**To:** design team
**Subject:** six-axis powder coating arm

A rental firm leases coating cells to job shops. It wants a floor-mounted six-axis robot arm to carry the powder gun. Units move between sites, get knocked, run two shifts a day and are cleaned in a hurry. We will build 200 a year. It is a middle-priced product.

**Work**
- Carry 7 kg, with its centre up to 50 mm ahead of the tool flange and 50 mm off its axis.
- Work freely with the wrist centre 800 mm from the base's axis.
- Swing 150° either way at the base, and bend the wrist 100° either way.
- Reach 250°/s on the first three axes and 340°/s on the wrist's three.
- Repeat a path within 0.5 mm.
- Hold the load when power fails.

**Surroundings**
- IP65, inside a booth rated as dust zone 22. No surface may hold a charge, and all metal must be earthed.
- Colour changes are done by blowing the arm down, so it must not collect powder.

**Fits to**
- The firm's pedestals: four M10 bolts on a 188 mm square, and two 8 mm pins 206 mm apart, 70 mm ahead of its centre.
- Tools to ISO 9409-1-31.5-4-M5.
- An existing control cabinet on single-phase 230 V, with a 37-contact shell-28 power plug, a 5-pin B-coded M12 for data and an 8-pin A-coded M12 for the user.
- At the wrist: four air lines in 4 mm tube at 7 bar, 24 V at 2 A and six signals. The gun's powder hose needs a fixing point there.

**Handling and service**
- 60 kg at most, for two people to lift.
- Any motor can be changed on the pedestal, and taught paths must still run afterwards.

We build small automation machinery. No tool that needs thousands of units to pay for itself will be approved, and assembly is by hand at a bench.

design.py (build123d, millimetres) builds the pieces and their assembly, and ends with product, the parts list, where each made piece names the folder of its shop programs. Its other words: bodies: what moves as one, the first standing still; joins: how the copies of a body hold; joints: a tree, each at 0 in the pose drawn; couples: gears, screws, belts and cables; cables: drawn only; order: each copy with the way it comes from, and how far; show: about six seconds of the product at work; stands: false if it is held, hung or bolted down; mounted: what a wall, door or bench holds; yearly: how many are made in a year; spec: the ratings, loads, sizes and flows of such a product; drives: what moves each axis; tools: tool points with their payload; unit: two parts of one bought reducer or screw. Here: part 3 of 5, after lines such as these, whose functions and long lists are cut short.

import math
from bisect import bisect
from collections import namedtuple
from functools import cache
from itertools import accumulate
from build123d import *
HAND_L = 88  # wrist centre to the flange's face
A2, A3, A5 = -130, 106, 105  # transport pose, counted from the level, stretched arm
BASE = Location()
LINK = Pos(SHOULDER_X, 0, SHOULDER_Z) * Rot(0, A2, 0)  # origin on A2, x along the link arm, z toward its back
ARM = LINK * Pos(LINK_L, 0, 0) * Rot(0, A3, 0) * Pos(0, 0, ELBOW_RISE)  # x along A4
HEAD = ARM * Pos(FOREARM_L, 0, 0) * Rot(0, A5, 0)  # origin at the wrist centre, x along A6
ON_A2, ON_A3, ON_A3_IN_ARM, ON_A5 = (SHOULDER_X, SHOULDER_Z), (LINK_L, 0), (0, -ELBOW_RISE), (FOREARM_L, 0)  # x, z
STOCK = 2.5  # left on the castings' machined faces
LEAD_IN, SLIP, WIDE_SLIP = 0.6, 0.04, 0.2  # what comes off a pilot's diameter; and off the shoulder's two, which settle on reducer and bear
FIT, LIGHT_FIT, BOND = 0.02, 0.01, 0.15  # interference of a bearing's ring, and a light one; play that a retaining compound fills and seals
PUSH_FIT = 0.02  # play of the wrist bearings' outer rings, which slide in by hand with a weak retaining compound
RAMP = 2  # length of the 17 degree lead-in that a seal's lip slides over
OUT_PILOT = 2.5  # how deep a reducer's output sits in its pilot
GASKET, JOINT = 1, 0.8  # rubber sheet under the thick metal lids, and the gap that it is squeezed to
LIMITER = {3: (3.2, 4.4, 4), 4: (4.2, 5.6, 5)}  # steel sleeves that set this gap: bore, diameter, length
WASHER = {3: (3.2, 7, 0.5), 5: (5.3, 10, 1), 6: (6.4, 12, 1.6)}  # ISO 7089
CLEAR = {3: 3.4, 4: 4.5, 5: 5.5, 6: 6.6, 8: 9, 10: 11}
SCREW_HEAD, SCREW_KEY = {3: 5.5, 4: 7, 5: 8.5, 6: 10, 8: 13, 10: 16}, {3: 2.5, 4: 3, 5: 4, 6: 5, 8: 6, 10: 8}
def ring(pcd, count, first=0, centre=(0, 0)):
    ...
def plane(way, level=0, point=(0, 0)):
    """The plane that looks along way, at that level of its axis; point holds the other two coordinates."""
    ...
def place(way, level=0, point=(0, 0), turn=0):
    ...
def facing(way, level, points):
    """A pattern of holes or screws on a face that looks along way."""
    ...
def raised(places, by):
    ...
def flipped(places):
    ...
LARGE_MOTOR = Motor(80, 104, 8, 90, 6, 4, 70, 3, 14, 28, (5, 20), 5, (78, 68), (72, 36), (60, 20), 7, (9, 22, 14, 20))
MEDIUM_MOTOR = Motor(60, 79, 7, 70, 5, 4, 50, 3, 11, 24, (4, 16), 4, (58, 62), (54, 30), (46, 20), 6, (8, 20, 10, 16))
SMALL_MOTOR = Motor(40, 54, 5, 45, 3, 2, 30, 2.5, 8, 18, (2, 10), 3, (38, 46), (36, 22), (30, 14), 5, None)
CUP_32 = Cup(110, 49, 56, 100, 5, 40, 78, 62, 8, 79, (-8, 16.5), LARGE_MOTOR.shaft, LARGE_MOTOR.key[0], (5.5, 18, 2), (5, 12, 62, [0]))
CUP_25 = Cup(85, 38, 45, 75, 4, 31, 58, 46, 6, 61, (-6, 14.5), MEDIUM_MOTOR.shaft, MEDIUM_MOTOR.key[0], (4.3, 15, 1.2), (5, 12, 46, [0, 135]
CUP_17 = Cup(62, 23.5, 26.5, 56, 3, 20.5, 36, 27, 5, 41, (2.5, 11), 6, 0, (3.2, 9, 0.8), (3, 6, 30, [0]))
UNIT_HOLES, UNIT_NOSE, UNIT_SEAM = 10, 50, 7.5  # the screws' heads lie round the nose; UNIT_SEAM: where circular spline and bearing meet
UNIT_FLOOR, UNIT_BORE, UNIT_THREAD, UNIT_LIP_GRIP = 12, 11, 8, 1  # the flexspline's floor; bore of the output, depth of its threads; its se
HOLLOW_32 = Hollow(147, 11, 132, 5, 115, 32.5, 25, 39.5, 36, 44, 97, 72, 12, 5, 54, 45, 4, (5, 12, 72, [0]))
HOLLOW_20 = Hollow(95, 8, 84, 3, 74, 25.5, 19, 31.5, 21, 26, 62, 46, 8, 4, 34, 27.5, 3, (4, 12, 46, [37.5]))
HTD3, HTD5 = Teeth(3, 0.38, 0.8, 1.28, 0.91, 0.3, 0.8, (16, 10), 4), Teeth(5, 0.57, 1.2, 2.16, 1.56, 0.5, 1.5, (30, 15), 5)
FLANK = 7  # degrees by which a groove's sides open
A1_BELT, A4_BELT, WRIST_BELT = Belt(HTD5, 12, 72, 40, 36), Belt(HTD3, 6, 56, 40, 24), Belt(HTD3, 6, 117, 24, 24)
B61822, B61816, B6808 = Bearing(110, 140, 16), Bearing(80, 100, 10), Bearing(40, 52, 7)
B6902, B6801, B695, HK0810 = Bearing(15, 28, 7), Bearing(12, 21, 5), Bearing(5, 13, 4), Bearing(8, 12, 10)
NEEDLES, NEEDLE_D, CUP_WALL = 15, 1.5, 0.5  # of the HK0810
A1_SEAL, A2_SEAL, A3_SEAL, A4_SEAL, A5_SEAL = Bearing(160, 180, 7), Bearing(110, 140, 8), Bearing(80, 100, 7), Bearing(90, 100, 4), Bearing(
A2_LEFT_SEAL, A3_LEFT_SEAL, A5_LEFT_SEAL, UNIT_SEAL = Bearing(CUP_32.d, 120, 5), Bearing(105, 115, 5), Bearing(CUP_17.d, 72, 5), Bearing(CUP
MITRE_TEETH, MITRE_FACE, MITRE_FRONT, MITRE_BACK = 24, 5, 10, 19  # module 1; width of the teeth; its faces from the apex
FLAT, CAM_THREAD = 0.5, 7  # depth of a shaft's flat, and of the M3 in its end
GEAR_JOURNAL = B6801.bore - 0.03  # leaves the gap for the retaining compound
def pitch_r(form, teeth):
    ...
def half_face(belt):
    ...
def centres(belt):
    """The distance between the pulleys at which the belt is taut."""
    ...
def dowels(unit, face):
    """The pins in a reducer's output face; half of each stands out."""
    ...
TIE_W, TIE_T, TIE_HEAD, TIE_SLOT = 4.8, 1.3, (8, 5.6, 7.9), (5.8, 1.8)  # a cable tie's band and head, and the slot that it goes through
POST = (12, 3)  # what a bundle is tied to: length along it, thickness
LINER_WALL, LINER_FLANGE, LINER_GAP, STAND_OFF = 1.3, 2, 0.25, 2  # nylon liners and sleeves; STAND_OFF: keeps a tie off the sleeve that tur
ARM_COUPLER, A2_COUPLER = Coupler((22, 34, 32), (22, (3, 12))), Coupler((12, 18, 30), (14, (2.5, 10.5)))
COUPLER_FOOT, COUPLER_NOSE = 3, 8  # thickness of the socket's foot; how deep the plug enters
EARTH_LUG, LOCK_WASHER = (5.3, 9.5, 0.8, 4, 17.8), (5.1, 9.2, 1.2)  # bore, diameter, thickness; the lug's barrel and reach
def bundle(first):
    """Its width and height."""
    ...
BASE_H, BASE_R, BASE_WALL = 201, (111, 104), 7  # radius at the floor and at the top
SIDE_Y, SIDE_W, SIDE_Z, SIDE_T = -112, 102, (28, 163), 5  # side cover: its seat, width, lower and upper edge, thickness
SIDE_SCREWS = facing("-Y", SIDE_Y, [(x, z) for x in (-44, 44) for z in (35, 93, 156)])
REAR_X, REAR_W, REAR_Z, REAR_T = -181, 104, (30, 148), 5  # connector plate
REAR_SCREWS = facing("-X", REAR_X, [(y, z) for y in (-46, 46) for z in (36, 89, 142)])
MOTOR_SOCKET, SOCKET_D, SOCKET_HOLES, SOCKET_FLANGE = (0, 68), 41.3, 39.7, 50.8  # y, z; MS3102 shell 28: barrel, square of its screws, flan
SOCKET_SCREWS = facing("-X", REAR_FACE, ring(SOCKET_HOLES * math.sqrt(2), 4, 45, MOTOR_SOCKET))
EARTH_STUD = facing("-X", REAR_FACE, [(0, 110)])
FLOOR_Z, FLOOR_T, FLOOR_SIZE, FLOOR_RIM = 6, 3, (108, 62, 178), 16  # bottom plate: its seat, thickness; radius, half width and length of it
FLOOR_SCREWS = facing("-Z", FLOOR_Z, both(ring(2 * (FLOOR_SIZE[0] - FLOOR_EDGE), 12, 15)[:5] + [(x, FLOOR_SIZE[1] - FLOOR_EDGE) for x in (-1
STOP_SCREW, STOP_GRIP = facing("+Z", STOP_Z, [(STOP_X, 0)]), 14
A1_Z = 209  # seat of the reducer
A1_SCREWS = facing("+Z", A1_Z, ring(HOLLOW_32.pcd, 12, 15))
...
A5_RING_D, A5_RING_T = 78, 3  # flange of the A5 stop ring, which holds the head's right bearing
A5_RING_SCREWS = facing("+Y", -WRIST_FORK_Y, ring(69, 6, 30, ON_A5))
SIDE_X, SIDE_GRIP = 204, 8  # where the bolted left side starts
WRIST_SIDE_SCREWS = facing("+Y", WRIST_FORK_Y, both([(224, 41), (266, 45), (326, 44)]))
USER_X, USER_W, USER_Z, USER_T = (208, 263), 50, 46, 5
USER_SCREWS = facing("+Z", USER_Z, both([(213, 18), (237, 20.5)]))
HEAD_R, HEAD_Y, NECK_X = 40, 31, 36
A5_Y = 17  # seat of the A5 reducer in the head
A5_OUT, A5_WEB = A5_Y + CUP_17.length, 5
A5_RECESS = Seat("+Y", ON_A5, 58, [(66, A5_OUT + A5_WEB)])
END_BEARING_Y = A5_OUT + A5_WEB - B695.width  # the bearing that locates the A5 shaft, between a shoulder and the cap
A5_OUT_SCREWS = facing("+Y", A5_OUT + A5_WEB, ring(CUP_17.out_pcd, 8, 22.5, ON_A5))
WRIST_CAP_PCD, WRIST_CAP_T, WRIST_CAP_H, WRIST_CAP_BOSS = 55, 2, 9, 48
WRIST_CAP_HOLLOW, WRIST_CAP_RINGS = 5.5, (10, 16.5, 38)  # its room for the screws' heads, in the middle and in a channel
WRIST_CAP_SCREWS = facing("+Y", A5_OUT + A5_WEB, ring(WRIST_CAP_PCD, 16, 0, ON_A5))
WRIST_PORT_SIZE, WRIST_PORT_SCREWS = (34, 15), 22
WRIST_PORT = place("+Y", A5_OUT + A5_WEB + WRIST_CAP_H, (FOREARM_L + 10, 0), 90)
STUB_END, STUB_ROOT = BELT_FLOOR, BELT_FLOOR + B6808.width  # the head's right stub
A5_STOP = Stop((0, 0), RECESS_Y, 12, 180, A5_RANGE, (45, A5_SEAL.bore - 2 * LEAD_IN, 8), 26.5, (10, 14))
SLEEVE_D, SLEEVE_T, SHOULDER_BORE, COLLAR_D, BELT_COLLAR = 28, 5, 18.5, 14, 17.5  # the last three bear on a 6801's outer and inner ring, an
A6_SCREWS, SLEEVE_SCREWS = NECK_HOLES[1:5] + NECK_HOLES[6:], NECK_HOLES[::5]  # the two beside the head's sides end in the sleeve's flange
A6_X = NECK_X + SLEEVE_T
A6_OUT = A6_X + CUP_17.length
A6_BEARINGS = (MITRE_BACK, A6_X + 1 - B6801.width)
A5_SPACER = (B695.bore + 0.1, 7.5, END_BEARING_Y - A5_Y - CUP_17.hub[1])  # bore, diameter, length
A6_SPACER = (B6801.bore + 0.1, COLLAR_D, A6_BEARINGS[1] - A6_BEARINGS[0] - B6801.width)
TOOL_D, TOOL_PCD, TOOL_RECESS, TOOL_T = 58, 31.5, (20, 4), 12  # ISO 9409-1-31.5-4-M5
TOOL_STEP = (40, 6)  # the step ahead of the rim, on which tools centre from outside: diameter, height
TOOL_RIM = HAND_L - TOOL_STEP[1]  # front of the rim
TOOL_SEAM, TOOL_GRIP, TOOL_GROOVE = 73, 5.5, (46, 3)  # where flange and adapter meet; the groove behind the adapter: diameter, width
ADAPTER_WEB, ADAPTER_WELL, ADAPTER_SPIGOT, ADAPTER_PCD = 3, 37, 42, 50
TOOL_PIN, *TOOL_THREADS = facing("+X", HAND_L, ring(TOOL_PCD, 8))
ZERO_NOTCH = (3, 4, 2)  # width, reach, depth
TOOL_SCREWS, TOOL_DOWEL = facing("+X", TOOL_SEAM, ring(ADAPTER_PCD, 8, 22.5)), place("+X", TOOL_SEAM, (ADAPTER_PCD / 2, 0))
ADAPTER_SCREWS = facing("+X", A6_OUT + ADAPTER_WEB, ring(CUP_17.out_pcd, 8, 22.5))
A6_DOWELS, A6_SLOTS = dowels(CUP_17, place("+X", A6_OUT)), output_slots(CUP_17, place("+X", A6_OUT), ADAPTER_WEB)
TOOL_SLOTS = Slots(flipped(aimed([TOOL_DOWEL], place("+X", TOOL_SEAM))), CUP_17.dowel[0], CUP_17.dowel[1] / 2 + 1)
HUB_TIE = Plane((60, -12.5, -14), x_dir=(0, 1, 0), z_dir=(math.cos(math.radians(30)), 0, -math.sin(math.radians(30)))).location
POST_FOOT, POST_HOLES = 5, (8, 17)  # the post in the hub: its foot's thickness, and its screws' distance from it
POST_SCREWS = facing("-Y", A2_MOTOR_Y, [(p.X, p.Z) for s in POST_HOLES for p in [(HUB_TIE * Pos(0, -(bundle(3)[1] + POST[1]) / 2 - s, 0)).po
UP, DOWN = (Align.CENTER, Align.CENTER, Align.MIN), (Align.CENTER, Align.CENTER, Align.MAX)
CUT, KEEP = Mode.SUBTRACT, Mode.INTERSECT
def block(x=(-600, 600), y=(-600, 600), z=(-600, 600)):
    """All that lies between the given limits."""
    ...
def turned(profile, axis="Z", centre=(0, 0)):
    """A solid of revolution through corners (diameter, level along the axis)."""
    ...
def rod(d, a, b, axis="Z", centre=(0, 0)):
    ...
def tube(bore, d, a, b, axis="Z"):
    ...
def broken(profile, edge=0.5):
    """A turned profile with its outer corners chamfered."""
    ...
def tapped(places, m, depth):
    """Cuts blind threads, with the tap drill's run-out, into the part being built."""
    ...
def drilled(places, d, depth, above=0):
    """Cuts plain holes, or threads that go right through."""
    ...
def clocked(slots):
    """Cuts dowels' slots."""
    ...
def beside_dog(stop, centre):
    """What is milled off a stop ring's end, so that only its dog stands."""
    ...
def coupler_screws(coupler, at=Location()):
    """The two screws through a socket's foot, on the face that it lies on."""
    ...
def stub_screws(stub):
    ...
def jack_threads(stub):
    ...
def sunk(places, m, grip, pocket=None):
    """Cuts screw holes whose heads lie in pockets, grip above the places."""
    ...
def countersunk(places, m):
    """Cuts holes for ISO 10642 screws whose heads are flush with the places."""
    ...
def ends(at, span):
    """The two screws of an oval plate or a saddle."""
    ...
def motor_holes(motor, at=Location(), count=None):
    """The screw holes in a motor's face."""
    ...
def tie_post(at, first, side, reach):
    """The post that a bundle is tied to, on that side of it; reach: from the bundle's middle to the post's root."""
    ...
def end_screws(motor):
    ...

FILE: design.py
def make_tie_post():
    """Stands on the motor's seat in the link arm's hub, and is tied before the motor goes in."""
    reach, edge = A2_MOTOR_Y - HUB_TIE.position.Y, -bundle(3)[1] / 2
    with BuildPart() as foot:
        add(block((reach - POST_FOOT, reach), (edge - POST[1] / 2 - POST_HOLES[1] - 5, edge), (-POST[0] / 2, POST[0] / 2)))
        fillet(foot.edges().filter_by(Axis.X), 2.5)
    with BuildPart() as post:
        add([HUB_TIE * foot.part, tie_post(HUB_TIE, 3, -1, reach - 1)])
        add(turned([(A2_MOTOR_SEAT - 1, A2_MOTOR_Y), (A2_MOTOR_SEAT - 1, A2_MOTOR_Y - STOCK - 1), (2 * BARREL_R, A2_MOTOR_Y - 15), (2 * BARREL_R, A2_MOTOR_Y)], "Y"), mode=CUT)
        drilled(POST_SCREWS, CLEAR[4], 0, POST_FOOT)
    return post.part


# ================================================================ turned pieces
def make_seal_track():
    d, bore = A1_SEAL.bore, TRACK_BORE
    with BuildPart() as track:
        add(turned(broken([(bore, BASE_H), (d, BASE_H), (d, TRACK_TOP - RAMP), (d - 2 * LEAD_IN, TRACK_TOP), (bore, TRACK_TOP)])))
    return track.part


def make_drive_flange():
    pilot, web, boss = DRIVE_PILOT - WIDE_SLIP, A2_OUT + DRIVE_WEB, CAP_PCD + 12
    with BuildPart() as flange:
        add(turned(broken([(0, A2_OUT), (CUP_32.out_d, A2_OUT), (CUP_32.out_d, A2_OUT - OUT_PILOT), (pilot, A2_OUT - OUT_PILOT), (pilot, DRIVE_Y), (CAP_D, DRIVE_Y), (CAP_D, DRIVE_Y + DRIVE_RIM),
                           (boss, DRIVE_Y + DRIVE_RIM), (boss, CAP_Y), (CUP_32.out_pcd + 18, CAP_Y), (CUP_32.out_pcd + 18, web), (0, web)]), "Y", ON_A2))
        drilled(DRIVE_SCREWS, CLEAR[4], 0, DRIVE_RIM)
        drilled(A2_OUT_SCREWS, CLEAR[8], DRIVE_WEB)
        clocked(A2_SLOTS)
        drilled([A2_PLUG], 20, DRIVE_WEB)
        tapped(CAP_SCREWS, 4, 8)
    return flange.part


def stub_track(stub):
    """The diameter that bearing and seal lie on, and the level where it starts. The fit is dry and light: under 1 kN, which the two jack screws draw."""
    return stub.bearing.bore + LIGHT_FIT, -HUB_Y - 1


def hollow_stub(stub):
    (track, step), seat = stub_track(stub), stub.face + stub.t
    pilot = max(stub.pilot - stub.play, track + 0.2)
    with BuildPart() as hollow:
        add(turned(broken([(stub.bore, stub.face), (stub.flange, stub.face), (stub.flange, seat), (pilot, seat), (pilot, step), (track, step),
                           (track, stub.tip - RAMP), (track - 2 * LEAD_IN, stub.tip), (stub.bore, stub.tip)]), "Y", stub.centre))
        sunk(stub_screws(stub), stub.screw, stub.grip, SCREW_HEAD[stub.screw] + 0.5)
        drilled(jack_threads(stub), 3, stub.t)
    return hollow.part


def make_hollow_stub():
    return hollow_stub(A2_STUB)


def make_elbow_stub():
    return hollow_stub(A3_STUB)


def a3_ring_blank():
    d, bore, (inner, outer, _), tip = A3_LEFT_SEAL.bore, CUP_25.d + WIDE_SLIP, A3_STOP.dog, A3_STOP.face + A3_STOP.depth - 0.5
    return turned(broken([(bore, RING_Y), (d, RING_Y), (d, RING_TOP - RAMP), (outer, RING_TOP), (outer, tip), (inner, tip), (inner, RING_TOP), (bore, RING_TOP)]), "Y", ON_A3_IN_ARM)


def make_a3_stop_ring():
    with BuildPart() as track:
        add(a3_ring_blank())
        extrude(beside_dog(A3_STOP, ON_A3_IN_ARM), amount=-A3_STOP.depth, mode=CUT)
        with Locations(RING_SCREWS):
            add(turned([(0, 0), (CLEAR[3], 0), (CLEAR[3], RING_GRIP), (6, RING_GRIP), (6, RING_TOP - RING_Y), (0, RING_TOP - RING_Y)]), mode=CUT)
        clocked(RING_SLOTS)
    return track.part


def a5_ring_blank():
    d, (inner, outer, _), top, tip = A5_SEAL.bore, A5_STOP.dog, A5_STOP.face - 0.5, A5_STOP.face + A5_STOP.depth - 0.5
    face, back, seat = -WRIST_FORK_Y, -WRIST_FORK_Y - A5_RING_T, B6808.d + PUSH_FIT
    return turned(broken([(seat, STUB_END), (d - SLIP, STUB_END), (d - SLIP, back), (A5_RING_D, back), (A5_RING_D, face), (d, face), (d, top - RAMP), (outer, top),
                          (outer, tip), (inner, tip), (inner, STUB_ROOT + 0.3), (seat, STUB_ROOT + 0.3)], 0.3), "Y", ON_A5)


def make_a5_stop_ring():
    with BuildPart() as track:
        add(a5_ring_blank())
        extrude(beside_dog(A5_STOP, ON_A5), amount=-A5_STOP.depth, mode=CUT)
        countersunk(A5_RING_SCREWS, 3)
    return track.part


def make_a4_collar():
    """Bonded on the reducer's flange; it holds the A4 seal."""
    step, bore, waist, seat = NOSE_X + HOLLOW_20.flange, HOLLOW_20.d + BOND / 2, HOLLOW_20.pcd + 8, COLLAR_END - A4_SEAL.width
    with BuildPart() as collar:
        add(turned(broken([(bore, NOSE_X + 0.2), (NOSE_D, NOSE_X + 0.2), (NOSE_D, COLLAR_END), (A4_SEAL.d, COLLAR_END), (A4_SEAL.d, seat), (waist, seat), (waist, step), (bore, step)]), "X"))
    return collar.part


def make_a4_seal_track():
    d, (tip, foot) = A4_SEAL.bore, A4_TRACK
    with BuildPart() as track:
        add(turned(broken([(A4_TRACK_BORE, tip), (d - LEAD_IN, tip), (d, tip + A4_TRACK_RAMP), (d, foot), (A4_TRACK_BORE, foot)]), "X"))
    return track.part


def make_wrist_cap():
    y, d, (middle, boss, channel) = A5_OUT + A5_WEB, A5_RECESS.steps[0][0] - 0.2, WRIST_CAP_RINGS
    with BuildPart() as cap:
        add(turned(broken([(0, y), (d, y), (d, y + WRIST_CAP_T), (WRIST_CAP_BOSS, y + WRIST_CAP_T), (WRIST_CAP_BOSS, y + WRIST_CAP_H), (0, y + WRIST_CAP_H)]), "Y", ON_A5))
        with Locations(place("+Y", y, ON_A5)):
            add([rod(middle, 0, WRIST_CAP_HOLLOW), tube(boss, channel, 0, WRIST_CAP_HOLLOW)], mode=CUT)
        drilled(WRIST_CAP_SCREWS, CLEAR[3], 0, WRIST_CAP_T)
        drilled(ends(WRIST_PORT, WRIST_PORT_SCREWS), 3, WRIST_CAP_H)
    return cap.part


def make_bearing_sleeve():
    d, pilot, seat, (inner, outer) = SLEEVE_D - SLIP, CUP_17.cam + 3 - SLIP, B6801.d + PUSH_FIT, A6_BEARINGS
    with BuildPart() as sleeve:
        add(turned(broken([(seat, inner - 1), (d, inner - 1), (d, NECK_X), (CUP_17.d, NECK_X), (CUP_17.d, A6_X), (pilot, A6_X), (pilot, A6_X + 2), (seat, A6_X + 2),
                           (seat, outer), (SHOULDER_BORE, outer), (SHOULDER_BORE, inner + B6801.width), (seat, inner + B6801.width)]), "X"))
        drilled(A6_SCREWS, CLEAR[3], 0, SLEEVE_T)
        drilled(SLEEVE_SCREWS, 3, 0, SLEEVE_T)
    return sleeve.part


def make_flange_adapter():
    """Leads from the reducer's bolt circle to the tool flange's, which would cut each other."""
    rim, (neck, groove), spigot, top, web = A6_OUT - OUT_PILOT, TOOL_GROOVE, ADAPTER_SPIGOT - SLIP, HAND_L - TOOL_T - 0.5, A6_OUT + ADAPTER_WEB
    with BuildPart() as adapter:
        add(turned(broken([(0, A6_OUT), (CUP_17.out_d, A6_OUT), (CUP_17.out_d, rim), (neck, rim), (neck, rim + groove), (TOOL_D, rim + groove), (TOOL_D, TOOL_SEAM),
                           (spigot, TOOL_SEAM), (spigot, top), (ADAPTER_WELL, top), (ADAPTER_WELL, web), (0, web)]), "X"))
        drilled(ADAPTER_SCREWS, CLEAR[5], ADAPTER_WEB)
        clocked(A6_SLOTS)
        drilled(TOOL_SCREWS, 3, TOOL_SEAM - rim - groove)
        drilled([TOOL_DOWEL], CUP_17.dowel[0], TOOL_SEAM - rim - groove)
    return adapter.part


def make_tool_flange():
    recess, floor, back = TOOL_RECESS[0], HAND_L - TOOL_RECESS[1], HAND_L - TOOL_T
    with BuildPart() as flange:
        add(turned(broken([(0, back), (ADAPTER_SPIGOT, back), (ADAPTER_SPIGOT, TOOL_SEAM), (TOOL_D, TOOL_SEAM), (TOOL_D, TOOL_RIM), (TOOL_STEP[0], TOOL_RIM),
                           (TOOL_STEP[0], HAND_L), (recess, HAND_L), (recess, floor), (0, floor)]), "X"))
        drilled([TOOL_PIN, *TOOL_THREADS], 5, TOOL_T)
        sunk(TOOL_SCREWS, 3, TOOL_GRIP, 6)
        clocked(TOOL_SLOTS)
        with BuildSketch(plane("+X", TOOL_RIM, (-TOOL_D / 2, 0))):  # the zero notch
            SlotOverall(2 * ZERO_NOTCH[1], ZERO_NOTCH[0])
        extrude(amount=-ZERO_NOTCH[2], mode=CUT)
    return flange.part


def make_a1_cable_tube():
    (d, bore), pilot, end, floor, flange = A1_TUBE, HOLLOW_32.bore - 2 * WIDE_SLIP, A1_TUBE_END, COLUMN_FLOOR, A1_TUBE_PCD + 7
    with BuildPart() as tube:
        add(turned([(bore, end), (d, end), (d, floor - 9), (pilot, floor - 7), (pilot, floor), (flange, floor), (flange, floor + TUBE_T), (bore, floor + TUBE_T)]))
        for mouth, r in zip(tube.edges().filter_by(lambda e: e.geom_type == GeomType.CIRCLE and e.radius < bore / 2 + 0.1).sort_by(Axis.Z), (1.2, TUBE_T)):
            fillet(mouth, r)
        drilled(A1_TUBE_SCREWS, CLEAR[3], 0, TUBE_T)
    return tube.part

def make_a4_cable_tube():
    (d, bore), pilot, end, floor, flange = A4_TUBE, HOLLOW_20.bore - SLIP, A4_TUBE_END, WRIST_WEB, A4_TUBE_PCD + 7
    face, tip = floor + TUBE_T, floor + TUBE_T + TONGUE
    with BuildPart() as tube:
        add(turned([(bore + 0.6, end), (d, end), (d, floor - 9), (pilot, floor - 7), (pilot, floor), (flange, floor), (flange, face),
                    (d, face), (d, tip), (bore + 0.6, tip), (bore, tip - 0.3), (bore, end + 0.3)], "X"))
        add(block(x=(face + 1, tip), z=(TONGUE_Z, d)), mode=CUT)
        drilled(A4_TUBE_SCREWS, CLEAR[3], 0, TUBE_T)
    return tube.part


def make_a4_bush():
    (d, bore), (mouth, end) = A4_TUBE, BUSH_X
    with BuildPart() as bush:
        add(turned([(bore, mouth), (BUSH_D, mouth), (BUSH_D, end), (d + 0.6, end), (d - BUSH_FIT, end - 1), (d - BUSH_FIT, A4_TUBE_END), (bore, A4_TUBE_END)], "X"))
        fillet(bush.faces().sort_by(Axis.X)[0].inner_wires()[0].edges(), BUSH_FLARE)
    return bush.part


# ================================================================ pulleys and shafts; z = 0 is the middle of the belt or the gears' apex
def tip_d(form, teeth):
    return round(2 * (pitch_r(form, teeth) - form.land), 2)


@cache
def toothed(form, teeth):
    """A pulley's outline: round-bottomed grooves whose sides open, with rounded tips between them."""
    r, lean = tip_d(form, teeth) / 2, math.radians(FLANK)
    root = Vector(r - form.depth + form.root, 0)
    foot = root + Vector(-math.sin(lean), math.cos(lean)) * form.root
    mouth = foot + Vector(math.cos(lean), math.sin(lean)) * form.depth
    with BuildSketch() as groove:
        with BuildLine():
            ThreePointArc(foot, root - (form.root, 0), (foot.X, -foot.Y))
            Polyline((foot.X, -foot.Y), (mouth.X, -mouth.Y), mouth, foot)
        make_face()
    with BuildSketch() as outline:
        Circle(r)
        with PolarLocations(0, teeth):
            add(groove.sketch, mode=CUT)
        fillet([v for v in outline.vertices() if math.hypot(v.X, v.Y) > r - 0.01], form.tip)
    return outline.sketch


def grooved(belt, teeth, z=0):
    """Cuts a pulley's grooves into the part being built."""
    with BuildSketch(Plane.XY.offset(z)) as grooves:
        Circle(tip_d(belt.form, teeth) / 2 + 1)
        add(toothed(belt.form, teeth), mode=CUT)
    extrude(grooves.sketch, amount=half_face(belt), both=True, mode=CUT)


def input_screws(unit, face):
    return facing("-Z", face, ring(unit.in_pcd, 6))


def input_pulley(unit, belt, seat, web):
    """The pulley on a hollow reducer's input; seat: from the belt to the input's end."""
    d, half, bore, under = tip_d(belt.form, belt.driven), half_face(belt), unit.bore + 0.5, seat - web
    well = [(bore, under), (unit.in_d, under), (unit.in_d, -half)] if under > -half else [(bore, -half)]
    with BuildPart() as pulley:
        add(turned(broken(well + [(d, -half), (d, half), (round(d) + 3, half), (round(d) + 3, seat + 3), (unit.in_d, seat + 3), (unit.in_d, seat), (bore, seat)], 0.4)))
        grooved(belt, belt.driven)
        drilled(input_screws(unit, under), CLEAR[unit.in_screw], web)
    return pulley.part


def make_a1_pulley():
    return input_pulley(HOLLOW_32, A1_BELT, A1_IN - A1_BELT_Z, A1_PULLEY_WEB)


def make_a4_pulley():
    return input_pulley(HOLLOW_20, A4_BELT, A4_IN - A4_BELT_X, A4_IN - A4_BELT_X + half_face(A4_BELT))


def flat(d, span):
    """What is milled off a shaft for its flat."""
    return block(x=(d / 2 - FLAT, d), y=(-d, d), z=span)


def make_a5_pulley():
    d, half, bore = tip_d(HTD3, WRIST_BELT.driven), half_face(WRIST_BELT), HK0810.bore
    with BuildPart() as pulley:
        add(turned(broken([(bore, -half), (d, -half), (d, half), (bore, half)], 0.4)))
        grooved(WRIST_BELT, WRIST_BELT.driven)
    return pulley.part


def a5_seats():
    """The A5 shaft from its left end, at -z, as diameter, from, to: seats of end bearing, cam, needles and pulley.
    The screw in that end clamps bearing, spacer and cam against the shoulder; each of the first two seats stops 0.5 short."""
    levels = [0.5 - END_BEARING_Y - B695.width, 0.5 - A5_Y - CUP_17.hub[1], -A5_Y - CUP_17.hub[0], A5_SHAFT_STEP, half_face(WRIST_BELT) - A5_BELT_Y]
    return list(zip((B695.bore - LIGHT_FIT, CUP_17.shaft, A5_JOURNAL, HK0810.bore + FIT), levels, levels[1:]))


def make_a5_shaft():
    (_, low, _), (d, *hub), _, (_, _, high) = a5_seats()
    with BuildPart() as shaft:
        add(turned(broken([(0, low), *((seat, z) for seat, *span in a5_seats() for z in span), (0, high)], 0.2)))
        add(flat(d, hub), mode=CUT)
        tapped([place("-Z", low)], 3, CAM_THREAD)
    return shaft.part


def spacer(size):
    bore, d, length = size
    with BuildPart() as sleeve:
        add(turned(broken([(bore, 0), (d, 0), (d, length), (bore, length)], 0.2)))
    return sleeve.part


def make_a5_spacer():
    return spacer(A5_SPACER)


def make_a6_spacer():
    return spacer(A6_SPACER)


def gear_end(collar):
    """The profile of a mitre gear's shaft, from the gear's seat over the bearing's to the collar."""
    journal = B6801.bore + LIGHT_FIT
    return [(GEAR_JOURNAL, MITRE_FRONT), (GEAR_JOURNAL, MITRE_BACK - 0.5), (journal, MITRE_BACK), (journal, collar), (COLLAR_D, collar)]


def make_a6_cross_shaft():
    """Both belts pull on its 6902, with 190 N: 50,000 hours at top speed."""
    d, bore, belt, journal, cup = tip_d(HTD3, WRIST_BELT.driven), HK0810.bore + 0.5, -A6_BELT_Y, B6902.bore + LIGHT_FIT, HK0810.d - FIT
    inner, outer, step = belt - half_face(WRIST_BELT), belt + half_face(WRIST_BELT), -STUB_END - B6902.width
    with BuildPart() as shaft:
        add(turned(broken([(bore, MITRE_FRONT), *gear_end(MITRE_BACK + B6801.width), (COLLAR_D, step - RAMP), (journal, step), (journal, -STUB_END), (BELT_COLLAR, -STUB_END),
                           (BELT_COLLAR, inner), (d, inner), (d, outer), (cup, outer), (cup, outer - HK0810.width), (bore, outer - HK0810.width)], 0.3)))
        add(flat(B6801.bore, (0, MITRE_BACK)), mode=CUT)
        grooved(WRIST_BELT, WRIST_BELT.driven, belt)
    return shaft.part


def make_a6_shaft():
    collar, hub, end, d = A6_BEARINGS[1] + B6801.width, A6_X + CUP_17.hub[0], A6_X + CUP_17.hub[1] - 0.5, CUP_17.shaft - 0.02
    with BuildPart() as shaft:
        add(turned(broken([(0, MITRE_FRONT), *gear_end(collar), (COLLAR_D, hub), (d, hub), (d, end), (0, end)], 0.3)))
        add([flat(B6801.bore, (0, MITRE_BACK)), flat(CUP_17.shaft, (hub, end))], mode=CUT)
        tapped([place("+Z", end)], 3, CAM_THREAD)
    return shaft.part


# ================================================================ bought drive units
def keyed_bore(d, key):
    """Cuts a hub's bore with a keyway or, without a key, with a flat."""
    with BuildSketch() as bore:
        Circle(d / 2)
        with Locations((d / 2 - (0 if key else FLAT - 0.02), 0)):
            Rectangle(key, key) if key else Rectangle(d, d, align=(Align.MIN, Align.CENTER), mode=CUT)
    extrude(bore.sketch, amount=60, both=True, mode=CUT)


def motor_levels(motor):
    """Where stator housing, brake and resolver end, behind the mounting face."""
    return [-z for z in accumulate(part[1] for part in (motor.stator, motor.brake, motor.resolver))]


def key_place(motor):
    """The floor of the keyway in a motor's shaft."""
    width, length = motor.key
    return Plane((motor.shaft / 2 - 0.6 * width, 0, motor.reach - 1 - length / 2), x_dir=(0, 0, 1), z_dir=(1, 0, 0)).location


def motor_sockets(motor):
    """Where the power and the resolver lead enter: the back of the plug, or the small motor's two sockets."""
    if motor.box:
        height, long, socket, plug = motor.box
        return facing("+Y", (socket + plug) / 2, [(-(motor.stator[0] + height) / 2, -motor.flange - 1 - share * long) for share in (0.25, 0.75)])
    z = motor_levels(motor)[2] + motor.resolver[1] / 2
    return facing("-X", 2 - motor.stator[0] / 2, [(side * motor.resolver[0] / 6, z) for side in (1, -1)])


@cache
def make_motor_housing(motor):
    d, back, neck = motor.stator[0], motor_levels(motor)[0], motor.shaft + 4.2
    with BuildPart() as housing:
        with BuildSketch():
            if motor.holes == 4:
                Rectangle(motor.square, motor.square)
                Circle(motor.corners / 2, mode=KEEP)
            else:
                Circle(motor.square / 2)
                SlotOverall(motor.corners, 8, rotation=45)
        extrude(amount=-motor.flange)
        add([rod(d, back, 0), turned(broken([(0, 0), (motor.pilot, 0), (motor.pilot, motor.spigot), (0, motor.spigot)]))])
        if motor.box:
            height, long, socket, plug = motor.box
            add(block((-d / 2 - height, 0), (-(socket + plug) / 2, (socket - plug) / 2), (-motor.flange - long - 1, -motor.flange)))
        add([rod(d - 5, back + 4, -motor.flange), rod(neck, back, motor.spigot)], mode=CUT)
        drilled(motor_holes(motor), CLEAR[motor.screw], motor.flange)
    return housing.part


@cache
def make_motor_plug(motor):
    """Keyed and latching; it clamps both leads. It lies inside the circle of the flange's corners."""
    (height, long, socket, plug), r = motor.box, motor.stator[0] / 2
    with BuildPart() as body:
        add(block((-r - height, -r - 0.2), ((socket - plug) / 2, (socket + plug) / 2), (-motor.flange - long - 1, -motor.flange - 1)))
        chamfer(body.edges().filter_by(Axis.Y).group_by(Axis.X)[0][0], 2)
    return body.part


@cache
def make_motor_stator(motor):
    d, a, b = motor.stator[0] - 5, motor_levels(motor)[0] + 5, -motor.flange - 1
    head = 0.16 * (b - a)  # the windings' heads
    with BuildPart() as stator:
        add([tube(0.56 * d + 1, d, a + head, b - head), tube(0.62 * d, 0.92 * d, a, b)])
    return stator.part


@cache
def make_motor_rotor(motor):
    (back, brake, end), d, neck = motor_levels(motor), 0.56 * (motor.stator[0] - 5), motor.shaft + 4
    with BuildPart() as rotor:
        add(turned(broken([(0, end + 4), (neck, end + 4), (neck, back + 10), (d, back + 10), (d, -motor.flange - 6), (neck, -motor.flange - 6), (neck, motor.spigot + 1),
                           (motor.shaft, motor.spigot + 1), (motor.shaft, motor.reach), (0, motor.reach)])))
        add([rod(0.7 * motor.brake[0], back - 8, back - 5), rod(0.5 * motor.resolver[0] + 2, end + 5, brake - 3)])  # brake disc, resolver's rotor
        with BuildSketch(Plane(key_place(motor))):
            SlotOverall(*motor.key[::-1])
        extrude(amount=motor.key[0], mode=CUT)
        drilled([Pos(0, 0, motor.reach)], motor.end, 2.5 * motor.end)
    return rotor.part


@cache
def make_motor_brake(motor):
    back, end, _ = motor_levels(motor)
    with BuildPart() as brake:
        add(turned(broken([(motor.shaft + 5, end), (motor.brake[0], end), (motor.brake[0], back), (motor.shaft + 5, back)])))
        add(rod(0.7 * motor.brake[0] + 2, back - 8.3, back - 4.7), mode=CUT)
    return brake.part


@cache
def make_motor_resolver(motor):
    (_, front, end), d = motor_levels(motor), motor.resolver[0]
    with BuildPart() as resolver:
        add(turned(broken([(0, end), (d, end), (d, front), (0, front)], 1)))
        for mouth in [] if motor.box else motor_sockets(motor):
            with BuildSketch(Plane(mouth)):
                Rectangle(0.3 * d, 0.6 * motor.resolver[1])
                chamfer(max(vertices(), key=lambda v: v.X + v.Y), 1.5)  # keyed
            extrude(amount=-0.3 * d)
        add(rod(0.5 * d + 3, end + 3, front), mode=CUT)
        if motor.box:
            drilled(end_screws(motor), 3, 6)
    return resolver.part


@cache
def make_key(motor):
    with BuildPart() as key:
        with BuildSketch():
            SlotOverall(*motor.key[::-1])
        extrude(amount=motor.key[0])
    return key.part


def cup_threads(cup):
    return facing("+Z", cup.length, ring(cup.out_pcd, 8, 22.5))


def cup_bottom(cup):
    return cup.length - 2 * cup.out_screw - 3


def make_cup_housing(cup):
    step = cup_bottom(cup) + (1.3 if cup.out_d < cup.cam + 3 else 0.7)
    with BuildPart() as housing:
        add(turned(broken([(cup.cam + 3, 0), (cup.d, 0), (cup.d, cup.housing), (cup.out_d + 0.6, cup.housing), (cup.out_d + 0.6, step), (cup.cam + 3, step)])))
        sunk(facing("+Z", 0, ring(cup.pcd, 12)), cup.screw, cup.grip, SCREW_HEAD[cup.screw] + 0.4)
    return housing.part


def make_cup_output(cup):
    """The flexspline and the output flange on its crossed rollers."""
    step, hole = cup_bottom(cup), cup.washer[1] + 1
    with BuildPart() as output:
        add(turned(broken([(cup.cam + 0.6, 2.5), (cup.cam + 2.4, 2.5), (cup.cam + 2.4, step + 1), (cup.out_d, step + 1), (cup.out_d, cup.length), (hole, cup.length),
                           (hole, step), (cup.cam + 0.6, step)], 0.3)))
        drilled(cup_threads(cup), cup.out_screw, 2 * cup.out_screw + 1)
        drilled(dowels(cup, Pos(0, 0, cup.length)), cup.dowel[0], cup.dowel[1] / 2)
    return output.part


def make_unit_housing():
    """Of a wrist unit: the circular spline and the outer ring of the crossed rollers."""
    cup, step, seal = CUP_17, UNIT_FLOOR + 1.3, CUP_17.housing - UNIT_SEAL.width
    seam = [(cup.d, UNIT_SEAM - 0.3), (cup.d - 0.6, UNIT_SEAM), (cup.d, UNIT_SEAM + 0.3)]
    with BuildPart() as housing:
        add(turned(broken([(cup.cam + 3, 0), (cup.d, 0), *seam, (cup.d, cup.grip), (UNIT_NOSE, cup.grip), (UNIT_NOSE, cup.housing), (UNIT_SEAL.d, cup.housing), (UNIT_SEAL.d, seal),
                           (cup.out_d + 0.6, seal), (cup.out_d + 0.6, step), (cup.cam + 3, step)], 0.4)))
        drilled(facing("+Z", 0, ring(cup.pcd, UNIT_HOLES)), CLEAR[cup.screw], 0, cup.grip)
    return housing.part


def make_unit_output():
    cup = CUP_17
    with BuildPart() as output:
        add(turned(broken([(cup.cam + 0.6, 2.5), (cup.cam + 2.4, 2.5), (cup.cam + 2.4, UNIT_FLOOR + 1), (cup.out_d, UNIT_FLOOR + 1), (cup.out_d, cup.length), (UNIT_BORE, cup.length),
                           (UNIT_BORE, UNIT_FLOOR), (cup.cam + 0.6, UNIT_FLOOR)], 0.3)))
        drilled(cup_threads(cup), cup.out_screw, UNIT_THREAD)
        drilled(dowels(cup, Pos(0, 0, cup.length)), cup.dowel[0], cup.dowel[1] / 2)
    return output.part


def make_wave_generator(cup):
    (low, high), hub, lead = cup.hub, 2 * cup.shaft, 2 if cup.key else LEAD_IN
    with BuildPart() as cam:
        add([rod(hub, low, high), rod(cup.cam, 5, 9), tube(0.72 * cup.cam, cup.cam, 2.5, high - 2)])
        keyed_bore(cup.shaft + FIT, cup.key)
        add(turned([(0, low), (cup.shaft + lead, low), (cup.shaft - lead, low + lead), (0, low + lead)]), mode=CUT)  # lead-in
    return cam.part


def hollow_threads(unit):
    return facing("+Z", unit.out, ring(unit.out_pcd, unit.out_count, 15))


def make_hollow_housing(unit):
    bore, top = unit.shaft + 0.9, unit.out - 3
    with BuildPart() as housing:
        add(turned(broken([(bore, -unit.depth), (unit.body, -unit.depth), (unit.body, 0), (unit.d, 0), (unit.d, unit.flange), (unit.body, unit.flange), (unit.body, top),
                           (unit.out_d + 0.9, top), (unit.out_d + 0.9, 2), (bore, 2)], 0.8)))
        drilled(facing("+Z", unit.flange, ring(unit.pcd, 12, 15)), CLEAR[unit.screw], unit.flange)
    return housing.part


def make_hollow_output(unit):
    with BuildPart() as output:
        add(turned(broken([(unit.shaft + 0.9, 2.3), (unit.out_d, 2.3), (unit.out_d, unit.out), (unit.shaft + 0.9, unit.out)], 0.3)))
        drilled(hollow_threads(unit), unit.out_screw, 2 * unit.out_screw)
        drilled(dowels(unit, Pos(0, 0, unit.out)), unit.dowel[0], unit.dowel[1] / 2)
    return output.part


def make_hollow_input(unit):
    neck = -unit.depth - 0.4
    with BuildPart() as shaft:
        add(turned(broken([(unit.bore, -unit.end), (unit.in_d, -unit.end), (unit.in_d, neck), (unit.shaft, neck), (unit.shaft, unit.out - 1), (unit.bore, unit.out - 1)])))
        drilled(input_screws(unit, -unit.end), unit.in_screw, unit.end + neck)
    return shaft.part


def set_screw_place(belt):
    """On the hub of a motor's pulley, at a right angle to the key."""
    d, end = belt.form.hub
    return place("+Y", d / 2, (0, -(end + half_face(belt) + belt.form.flange) / 2))


@cache
def make_motor_pulley(belt, motor):
    form, half, d = belt.form, half_face(belt), tip_d(belt.form, belt.driver)
    with BuildPart() as pulley:
        add(rod(d, -half, half))
        grooved(belt, belt.driver)
        add([rod(d + 3.5, half, half + form.flange), rod(d + 3.5, -half - form.flange, -half), rod(form.hub[0], -form.hub[1], -half)])
        keyed_bore(motor.shaft, motor.key[0])
        drilled([set_screw_place(belt)], form.screw, form.hub[0] / 2)
    return pulley.part


@cache
def make_belt(belt):
    """In place round the driven pulley, at the origin, and the motor's, on +x."""
    form, span = belt.form, centres(belt)
    r1, r2 = pitch_r(form, belt.driven), pitch_r(form, belt.driver)
    lean = math.asin((r1 - r2) / span)
    wrap, run = r1 * (math.pi / 2 + lean), span * math.cos(lean)

    def point(s, out):
        """s along the upper half of the pitch line, from behind the driven pulley; out: outside that line."""
        turn = math.pi - min(s, wrap) / r1 - max(s - wrap - run, 0) / r2
        share = min(max((s - wrap) / run, 0), 1)
        r = r1 + (r2 - r1) * share + out
        return span * share + r * math.cos(turn), r * math.sin(turn)

    tooth = [(side * w * form.root, -form.land - h * form.depth) for side in (-1, 1) for w, h in ((0.36, 0.92), (0.78, 0.62), (0.96, 0.2), (1.2, 0))[::side]]
    upper = [point(s, out) for k in range(belt.teeth // 2 + 1) for u, out in tooth if 0 < (s := k * form.pitch + u) < belt.teeth * form.pitch / 2]
    with BuildPart() as loop:
        with BuildSketch():
            with BuildLine():
                ThreePointArc(*(point(s, form.back) for s in (-wrap, 0, wrap)))
                Line(point(wrap, form.back), top := point(wrap + run, form.back))
                ThreePointArc(top, (span + r2 + form.back, 0), (top[0], -top[1]))
                Line((top[0], -top[1]), point(-wrap, form.back))
            make_face()
            Polygon(*[(x, -y) for x, y in upper], *upper[::-1], align=None, mode=CUT)
        extrude(amount=belt.width / 2, both=True)
    return loop.part


def make_mitre_gear():
    """Straight teeth on a 45 degree cone with its apex at the origin."""
    cone, pitch = MITRE_TEETH / math.sqrt(2), math.pi / 4
    base, root, tip = math.asin(math.sin(pitch) * math.cos(math.radians(20))), pitch - 1.25 / cone, pitch + 1 / cone
    involute = lambda t: math.acos(math.cos(t) / math.cos(base)) / math.sin(base) - math.acos(math.tan(base) / math.tan(t))
    half = lambda t: math.pi / (2 * MITRE_TEETH) - 0.003 + involute(pitch) - involute(max(t, base + 1e-6))
    flank = [root, base, (base + pitch) / 2, pitch, (pitch + tip) / 2, tip]
    rays = [(math.tan(t), 2 * math.pi * k / MITRE_TEETH + side * half(t)) for k in range(MITRE_TEETH) for side in (-1, 1) for t in flank[::-side]]
    heel, toe = cone * math.sqrt(2), (cone - MITRE_FACE) * math.sqrt(2)  # radius plus height, on the back and the front cone
    with BuildPart() as gear:
        add(Solid.make_loft([Wire.make_polygon([(z * r * math.cos(a), z * r * math.sin(a), z) for r, a in rays]) for z in (7, MITRE_BACK + 1)], ruled=True))
        add(turned([(0, MITRE_FRONT), (2 * (toe - MITRE_FRONT), MITRE_FRONT), (2 * (toe - 7.5), 7.5), (2 * (heel - 7.5), 7.5), (18, heel - 9), (18, MITRE_BACK - 1.5),
                    (COLLAR_D, MITRE_BACK - 1.5), (COLLAR_D, MITRE_BACK), (0, MITRE_BACK)]), mode=KEEP)
        keyed_bore(B6801.bore, 0)
    return gear.part


def race(bearing):
    return bearing.bore + 0.32 * (bearing.d - bearing.bore)


@cache
def make_inner_ring(bearing):
    with BuildPart() as inner:
        add(turned(broken([(bearing.bore, 0), (race(bearing), 0), (race(bearing), bearing.width), (bearing.bore, bearing.width)], 0.2)))
    return inner.part


@cache
def make_outer_ring(bearing):
    with BuildPart() as outer:
        add(turned(broken([(race(bearing) + 0.5, 0), (bearing.d, 0), (bearing.d, bearing.width), (race(bearing) + 0.5, bearing.width)], 0.3)))
    return outer.part


def make_needle_cup():
    bore, d, width = HK0810
    with BuildPart() as cup:
        add(turned(broken([(bore + 0.2, 0), (d, 0), (d, width), (bore + 0.2, width)], 0.3)))
        add(rod(d - 2 * CUP_WALL, CUP_WALL, width - CUP_WALL), mode=CUT)
    return cup.part


def make_needles():
    middle, room = HK0810.bore + NEEDLE_D, HK0810.width - 2 * CUP_WALL
    with BuildPart() as needles:
        add(tube(middle - 0.6, middle + 0.7, CUP_WALL + 0.1, CUP_WALL + room - 0.1))  # the cage
        with Locations((0, 0, HK0810.width / 2)), PolarLocations(middle / 2, NEEDLES):
            Cylinder(NEEDLE_D / 2 - 0.01, room - 1.2)
    return needles.part


def make_seal(size, grip=0):
    """A lip seal, packed with grease behind its dust lip, which isn't drawn; its air side lies on z = 0. grip: how much smaller than the shaft its lip is drawn."""
    bore, d, w = size
    rim, lip = min(5, (d - bore) / 3), min(w, (d - bore) / 2)
    with BuildPart() as seal:
        add(turned([(bore + 0.44 * lip, 0), (d - rim / 5, 0), (d, 0.1 * w), (d, 0.9 * w), (d - rim / 5, w), (d - rim, w), (d - rim, 0.28 * w), (bore + 0.6 * lip, 0.28 * w),
                    (bore + 0.8 * lip, 0.66 * w), (bore + 0.6 * lip, 0.9 * w), (bore + 0.4 * lip, 0.9 * w), (bore - grip, 0.72 * w), (bore + 0.4 * lip, 0.28 * w)]))
    return seal.part


# ================================================================ fasteners and fittings
CAP, BUTTON, FLUSH, GRUB = "ISO4762", "ISO7380", "ISO10642", "ISO4026"


def hexagon(across, top, depth, mode=CUT):
    with BuildSketch(Plane.XY.offset(top)) as outline:
        RegularPolygon(across / 2, 6, major_radius=False)
    extrude(outline.sketch, amount=-depth, mode=mode)


@cache
def make_screw(standard, m, length):
    tip, d = min(0.12 * m, 0.6), SCREW_HEAD[m]
    head, key = {CAP: ([(m, 0), (d, 0), (d, 0.9 * m), (d - 0.2 * m, m), (0, m)], SCREW_KEY[m]),
                 BUTTON: ([(m, 0), (1.9 * m, 0), (1.9 * m, 0.08 * m), (1.72 * m, 0.22 * m), (0.78 * m, 0.55 * m), (0, 0.55 * m)], m / 2 + 0.5),
                 FLUSH: ([(m, -0.62 * m), (2.24 * m, 0), (0, 0)], m / 2 + 0.5),
                 GRUB: ([(m, 0), (0, 0)], m / 2)}[standard]
    with BuildPart() as screw:
        add(turned([(0, -length), (m - 2 * tip, -length), (m, tip - length)] + head))
        hexagon(key, head[-1][1], 0.55 * m if standard == CAP else 0.38 * m)
    return screw.part


def make_washer(size):
    with BuildPart() as washer:
        add(tube(*size[:2], 0, size[2]))
    return washer.part


def make_dowel(d, length):
    with BuildPart() as dowel:
        add(turned(broken([(0, 0), (d, 0), (d, length), (0, length)], d / 10)))
    return dowel.part


def make_stud_buffer(end):
    with BuildPart() as buffer:
        add(turned(broken([(0, -BUFFER_STUD), (6, -BUFFER_STUD), (6, 0), (BUFFER_D, 0), (BUFFER_D, BUFFER_H[end]), (0, BUFFER_H[end])])))
    return buffer.part


def make_tie(width, height, corner=1):
    """Drawn tight round a bundle that runs along z."""
    with BuildPart() as tie:
        with BuildSketch():
            RectangleRounded(width + 2 * TIE_T, height + 2 * TIE_T, corner + TIE_T)
            RectangleRounded(width, height, corner, mode=CUT)
        extrude(amount=TIE_W / 2, both=True)
        with Locations((0, (height + TIE_HEAD[1]) / 2, 0)):
            Box(*TIE_HEAD)
    return tie.part


def post_tie(at, first, side):
    """The tie round a bundle and the post on that side of it."""
    width, height = bundle(first)
    return at * Pos(0, side * POST[1] / 2, 0) * make_tie(width, height + POST[1], 0.1)


def make_clamp_pad():
    width, height, length = CLAMP_SIZE
    with BuildPart() as cushion:
        with Locations((0, 0, height)):
            Box(width - 1, length, PAD_T, align=DOWN)
    return cushion.part


def make_earth_lug():
    bore, d, t, barrel, reach = EARTH_LUG
    with BuildPart() as lug:
        with BuildSketch():
            Circle(d / 2)
            Rectangle(d, 0.85 * barrel, align=(Align.MIN, Align.CENTER))
            Circle(bore / 2, mode=CUT)
        extrude(amount=t)
        add(turned([(barrel - 2 * t, 0.75 * d), (barrel, 0.75 * d), (barrel, reach), (barrel - 2 * t, reach)], "X", (0, barrel / 2)))
    return lug.part


def make_standoff():
    with BuildPart() as standoff:
        add(tube(3, STANDOFF[0], 0, STANDOFF[1]))
    return standoff.part


def make_earth_nut():
    with BuildPart() as nut:
        hexagon(8, 4.7, 4.7, Mode.ADD)
        drilled([Pos(0, 0, 4.7)], 5, 4.7)
    return nut.part


def make_blanking_plug():
    with BuildPart() as plug:
        add(turned(broken([(0, -SIDE_T), (20, -SIDE_T), (20, 0), (24, 0), (24, 4), (0, 4)])))
        hexagon(8, 4, 6)
    return plug.part


def make_access_plug():
    """A rubber cup with a barb behind the wall."""
    with BuildPart() as plug:
        add(turned([(ACCESS_D - 7, -9), (ACCESS_D - 1, -9), (ACCESS_D + 2, -6.5), (ACCESS_D + 1, -6.5), (ACCESS_D + 1, 0), (0, 0), (0, -2), (ACCESS_D - 7, -2)]))
    return plug.part


def make_motor_socket():
    with BuildPart() as socket:
        with BuildSketch():
            RectangleRounded(SOCKET_FLANGE, SOCKET_FLANGE, 5)
        extrude(amount=3)
        add(turned(broken([(0, -12), (SOCKET_D, -12), (SOCKET_D, 0), (SOCKET_D + 3.2, 0), (SOCKET_D + 3.2, 22), (SOCKET_D - 2, 22), (SOCKET_D - 2, 6), (0, 6)])))
        add(block((-1.5, 1.5), (SOCKET_D / 2 - 2.5, SOCKET_D / 2), (6, 20)))  # its key
        drilled(facing("+Z", 3, ring(SOCKET_HOLES * math.sqrt(2), 4, 45)), CLEAR[3], 3)
    return socket.part


def make_m12_socket(contacts):
    with BuildPart() as socket:
        add(turned(broken([(0, -9), (16, -9), (16, 0), (15, 0), (15, 14), (12, 14), (12, 5), (8.4, 5), (8.4, 13), (0, 13)], 0.4)))
        hexagon(18, 4, 4, Mode.ADD)
        drilled(facing("+Z", 13, contacts), 1, 6)
    return socket.part


def coupler_nose(coupler, play=0):
    """The plug's keyed nose."""
    with BuildPart() as nose:
        with BuildSketch():
            Rectangle(*(side - 3 + 2 * play for side in coupler.size[:2]))
            chamfer(max(vertices(), key=lambda v: v.X + v.Y), 2)
        extrude(amount=COUPLER_NOSE + play)
    return nose.part


def make_coupler_socket(coupler):
    (across, up, along), (side, _) = coupler
    with BuildPart() as socket:
        Box(across, up, along / 2, align=UP)
        add(block((across / 2 - COUPLER_FOOT, across / 2), (-side - 4, 0), (-1.5, along / 2)) - block(y=(-up / 2 - 0.2, up), z=(-2, 0)))
        add(coupler_nose(coupler, 0.1), mode=CUT)
        drilled(coupler_screws(coupler), CLEAR[3], 0, COUPLER_FOOT)
    return socket.part


def make_coupler_plug(coupler):
    across, up, along = coupler.size
    with BuildPart() as plug:
        Box(across, up, along / 2, align=DOWN)
        add(coupler_nose(coupler))
    return plug.part


def make_air_fitting():
    """A push-in socket outside, a nipple for the hose inside."""
    with BuildPart() as fitting:
        add(turned([(2, -11), (3, -11), (3.4, -8), (3, -8), (3, -5), (5, -5), (5, 0), (8, 0), (8, 5), (6, 5), (6, 6), (7.6, 6), (7.6, 7), (4.1, 7), (4.1, 0.6), (2, 0.6)]))
    return fitting.part


# ================================================================ places
FRAME = {"base": BASE, "column": BASE, "link": LINK, "elbow": ARM, "wrist": ARM, "head": HEAD, "flange": HEAD,
         "A1 input": BASE, "A1 rotor": BASE, "A2 rotor": LINK, "A3 rotor": ARM, "A4 input": ARM, "A4 rotor": ARM,
         "A5 shaft": ARM, "A5 rotor": ARM, "A6 cross shaft": ARM, "A6 rotor": ARM, "A6 shaft": HEAD}
A1_UNIT, A2_UNIT, A3_UNIT = place("+Z", A1_Z), place("+Y", A2_Y, turn=A2_TURN), place("+Y", A3_Y, ON_A3_IN_ARM, A3_TURN)
A4_UNIT, A5_UNIT, A6_UNIT = place("+X", NOSE_X), place("+Y", A5_Y), place("+X", A6_X)
A5_SHAFT, A6_CROSS_SHAFT = A5_PULLEY * Pos(0, 0, A5_BELT_Y), A6_PULLEY * Pos(0, 0, A6_BELT_Y)
A5_CAM = A5_SHAFT * Rot(180, 0, 0) * Pos(0, 0, A5_Y)
A6_SHAFT = place("+X", turn=180 + 180 / MITRE_TEETH + BELT_SLOPE - A5)  # its gear's gap meets the cross shaft's tooth


def motor_pulley(driven, belt):
    """Where the motor's pulley stands, with its grooves on the belt's teeth."""
    return driven * Pos(centres(belt), 0, 0) * Rot(0, 0, belt.teeth % 2 * 180 / belt.driver)


A1_DRIVER, A4_DRIVER = motor_pulley(A1_PULLEY, A1_BELT), motor_pulley(A4_PULLEY, A4_BELT)
A5_DRIVER, A6_DRIVER = motor_pulley(A5_PULLEY, WRIST_BELT), motor_pulley(A6_PULLEY, WRIST_BELT) * Rot(180, 0, 0)
SMALL_DRIVERS = [A4_DRIVER, A5_DRIVER, A6_DRIVER]
LARGE_MOTORS, MEDIUM_MOTORS, SMALL_MOTORS = [BASE * A1_MOTOR, LINK * A2_MOTOR], [ARM * A3_MOTOR], [ARM * at for at in (A4_MOTOR, A5_MOTOR, A6_MOTOR)]
SMALL_ROTORS = [ARM * A4_DRIVER * Pos(0, 0, A4_MOTOR_X - A4_BELT_X), ARM * A5_DRIVER * Pos(0, 0, A5_BELT_Y - MOTOR_FACE),
                ARM * A6_DRIVER * Rot(180, 0, 0) * Pos(0, 0, A6_BELT_Y - MOTOR_FACE)]
A2_BEARING, A3_BEARING = place("-Y", A2_BEARING_Y), place("-Y", A3_BEARING_Y, ON_A3_IN_ARM)
A5_BEARING, PILOT_BEARING = place("+Y", STUB_END, ON_A5), place("+Y", A6_BELT_Y - half_face(WRIST_BELT), ON_A5)
BELT_BEARING, END_BEARING = place("+Y", STUB_END), place("+Y", END_BEARING_Y, ON_A5)
HEAD_BEARINGS = [place("-Y", -MITRE_BACK), *(place("+X", x) for x in A6_BEARINGS)]
UNIT_LIP = place("-Z", CUP_17.housing)
CAM_ENDS = {"A2": A2_UNIT * Pos(0, 0, CUP_32.hub[1]), "A3": A3_UNIT * Pos(0, 0, CUP_25.hub[1]),
            "A5": END_BEARING * Pos(0, 0, B695.width), "A6": A6_UNIT * Pos(0, 0, CUP_17.hub[1])}
EARTH_POINTS = [*BASE_EARTH, EARTH_STUD[0] * Pos(0, 0, -REAR_T) * Rot(180, 0, -45), *COLUMN_EARTH]  # one ring lug on each; x points along its lead
EARTH_STACK = EARTH_LUG[2] + LOCK_WASHER[2]


def behind(motor, at):
    """The screws that come through a motor's flange from behind."""
    return flipped(raised(motor_holes(motor, at), -motor.flange))


# All screws go in with medium threadlocker, except the three earth screws: each holds one ring lug on bare metal under a spring washer
# Outer rings of bearings are set with retaining compound; bolted joints of castings, flanges, reducers and sockets, and threads that lead inside, with liquid sealant
Screws = namedtuple("Screws", "body standard m length places finish", defaults=["blackened steel"])
BRIGHT = "zinc steel"
SCREWS = {
    "A1 reducer screw": Screws("base", CAP, 5, 20, raised(A1_SCREWS, HOLLOW_32.flange)),
    "A1 pulley screw": Screws("A1 input", CAP, 4, 12, [A1_PULLEY * at for at in input_screws(HOLLOW_32, A1_IN - A1_BELT_Z - A1_PULLEY_WEB)]),

    "A1 motor screw": Screws("base", CAP, 6, 16, behind(LARGE_MOTOR, A1_MOTOR)),
    "A1 set screw": Screws("A1 rotor", GRUB, 5, 8, [A1_DRIVER * set_screw_place(A1_BELT)]),
    "A1 plate screw": Screws("base", CAP, 6, 20, raised(A1_POSTS, A1_PLATE_T)),
    "Base clamp screw": Screws("base", CAP, 3, 10, raised(ends(BASE_CLAMP, CLAMP_SCREWS), CLAMP_FOOT)),
    "Stop screw": Screws("base", CAP, 8, 30, raised(STOP_SCREW, STOP_GRIP), BRIGHT),
    "Board screw": Screws("base", CAP, 3, 6, raised(BOARD_POSTS, BOARD_T), BRIGHT),
    "Bottom screw": Screws("base", BUTTON, 4, 10, raised(FLOOR_SCREWS, FLOOR_T)),
    "Side cover screw": Screws("base", BUTTON, 4, 12, raised(SIDE_SCREWS, JOINT + SIDE_T)),
    "Connector plate screw": Screws("base", BUTTON, 4, 12, raised(REAR_SCREWS, JOINT + REAR_T)),
    "Socket screw": Screws("base", CAP, 3, 8, raised(SOCKET_SCREWS, 3), BRIGHT),
    "Earth screw": Screws("base", CAP, 5, 16, EARTH_STUD, BRIGHT),
    "Base earth screw": Screws("base", CAP, 5, 10, raised(BASE_EARTH, EARTH_STACK), BRIGHT),
    "Column screw": Screws("column", CAP, 5, 20, raised(COLUMN_SCREWS, WASHER[5][2])),
    "A1 tube screw": Screws("column", CAP, 3, 10, raised(A1_TUBE_SCREWS, TUBE_T)),
    "Deck screw": Screws("column", BUTTON, 4, 10, raised(DECK_SCREWS, LID_T)),
    "A2 output screw": Screws("column", CAP, 8, 25, A2_OUT_SCREWS),
    "Drive flange screw": Screws("column", CAP, 4, 16, raised(DRIVE_SCREWS, DRIVE_RIM)),
    "Shoulder cap screw": Screws("column", FLUSH, 4, 10, raised(CAP_SCREWS, CAP_T)),
    "Stub screw": Screws("column", CAP, A2_STUB.screw, 12, raised(stub_screws(A2_STUB), A2_STUB.grip)),
    "A2 liner screw": Screws("column", FLUSH, 3, 8, raised(jack_threads(A2_STUB), LINER_FLANGE)),
    "Shoulder cover screw": Screws("column", CAP, 4, 12, raised(COVER_SCREWS, LIMITER[4][2]), BRIGHT),
    "Column clamp screw": Screws("column", CAP, 3, 10, raised(ends(COLUMN_CLAMP, CLAMP_SCREWS), CLAMP_FOOT)),
    "A2 coupler screw": Screws("column", CAP, 3, 8, raised(coupler_screws(A2_COUPLER, A2_JOIN), COUPLER_FOOT)),
    "Column earth screw": Screws("column", CAP, 5, 10, raised(COLUMN_EARTH, EARTH_STACK), BRIGHT),
    "Column port screw": Screws("column", BUTTON, 3, 6, raised(ends(COLUMN_PORT, PORT_SCREWS), PORT_T), BRIGHT),
    "A2 reducer screw": Screws("link", CAP, 5, 50, raised(A2_SCREWS, CUP_32.grip)),
    "A2 motor screw": Screws("link", CAP, 6, 18, behind(LARGE_MOTOR, A2_MOTOR)),
    "A2 cam screw": Screws("A2 rotor", CAP, 5, 12, raised([CAM_ENDS["A2"]], CUP_32.washer[2])),
    "A2 sleeve screw": Screws("link", BUTTON, 3, 6, [A2_MOTOR * at for at in raised(end_screws(LARGE_MOTOR), LINER_FLANGE)]),
    "Post screw": Screws("link", CAP, 4, 10, raised(POST_SCREWS, POST_FOOT)),
    "A3 output screw": Screws("link", CAP, 6, 20, raised(A3_OUT_SCREWS, WASHER[6][2])),
    "Elbow stub screw": Screws("link", CAP, A3_STUB.screw, 10, raised(stub_screws(A3_STUB), A3_STUB.grip)),
    "A3 liner screw": Screws("link", FLUSH, 3, 6, raised(jack_threads(A3_STUB), LINER_FLANGE)),
    "Arm coupler screw": Screws("link", CAP, 3, 8, raised(coupler_screws(ARM_COUPLER, ARM_JOIN), COUPLER_FOOT)),
    "Elbow cap screw": Screws("link", FLUSH, 3, 8, raised(ELBOW_CAP_SCREWS, ELBOW_CAP_T)),
    "Prong bolt": Screws("link", CAP, 8, 30, raised(PRONG_BOLTS, BOLT_GRIP)),
    "Prong screw": Screws("link", CAP, 6, 16, raised(PRONG_SCREWS, SCREW_GRIP), BRIGHT),
    "Prong lid screw": Screws("link", CAP, 3, 10, raised(LID_SCREWS, JOINT + LID_GRIP), BRIGHT),
    "Link port screw": Screws("link", BUTTON, 3, 6, raised(ends(LINK_PORT, PORT_SCREWS), PORT_T), BRIGHT),
    "A3 reducer screw": Screws("elbow", CAP, 4, 40, raised(A3_SCREWS, CUP_25.grip)),
    "A3 motor screw": Screws("elbow", CAP, 5, 16, behind(MEDIUM_MOTOR, A3_MOTOR)),
    "A3 cam screw": Screws("A3 rotor", CAP, 4, 10, raised([CAM_ENDS["A3"]], CUP_25.washer[2])),
    "A3 sleeve screw": Screws("elbow", BUTTON, 3, 6, [A3_MOTOR * at for at in raised(end_screws(MEDIUM_MOTOR), LINER_FLANGE)]),
    "A3 ring screw": Screws("elbow", CAP, 3, 16, raised(RING_SCREWS, RING_GRIP)),
    "A4 reducer screw": Screws("elbow", CAP, 3, 14, raised(A4_SCREWS, HOLLOW_20.flange)),
    "A4 pulley screw": Screws("A4 input", CAP, 3, 14, [A4_PULLEY * at for at in input_screws(HOLLOW_20, -half_face(A4_BELT))]),
    "A4 motor screw": Screws("elbow", CAP, 3, 10, behind(SMALL_MOTOR, A4_MOTOR)),
    "A4 set screw": Screws("A4 rotor", GRUB, 4, 4, [A4_DRIVER * set_screw_place(A4_BELT)]),
    "Bracket screw": Screws("elbow", CAP, 4, 20, raised(LEDGE_SCREWS, SHIM_T + BRACKET_FOOT[3])),
    "Elbow cover screw": Screws("elbow", CAP, 3, 10, raised(HOOD_SCREWS, LIMITER[3][2]), BRIGHT),
    "Wrist screw": Screws("wrist", CAP, 4, 16, WRIST_SCREWS),
    "A4 tube screw": Screws("wrist", CAP, 3, 10, raised(A4_TUBE_SCREWS, TUBE_T)),
    "A5 motor screw": Screws("wrist", CAP, 3, 8, behind(SMALL_MOTOR, A5_MOTOR)),
    "A6 motor screw": Screws("wrist", CAP, 3, 8, behind(SMALL_MOTOR, A6_MOTOR)),
    "A5 set screw": Screws("A5 rotor", GRUB, 4, 4, [A5_DRIVER * set_screw_place(WRIST_BELT)]),
    "A6 set screw": Screws("A6 rotor", GRUB, 4, 4, [A6_DRIVER * set_screw_place(WRIST_BELT)]),
    "Wrist plate screw": Screws("wrist", CAP, 3, 10, raised(PLATE_SCREWS, PLATE_T)),
    "Wrist side screw": Screws("wrist", CAP, 4, 16, raised(WRIST_SIDE_SCREWS, SIDE_GRIP)),
    "A5 ring screw": Screws("wrist", FLUSH, 3, 8, A5_RING_SCREWS),
    "A5 output screw": Screws("wrist", CAP, 5, 12, A5_OUT_SCREWS),
    "Wrist cap screw": Screws("wrist", CAP, 3, 8, raised(WRIST_CAP_SCREWS, WRIST_CAP_T)),
    "Wrist port screw": Screws("wrist", BUTTON, 3, 5, raised(ends(WRIST_PORT, WRIST_PORT_SCREWS), PORT_T), BRIGHT),
    "Wrist cover screw": Screws("wrist", CAP, 3, 10, raised(BELT_COVER_SCREWS, LIMITER[3][2]), BRIGHT),
    "User plate screw": Screws("wrist", BUTTON, 3, 12, raised(USER_SCREWS, JOINT + USER_T), BRIGHT),
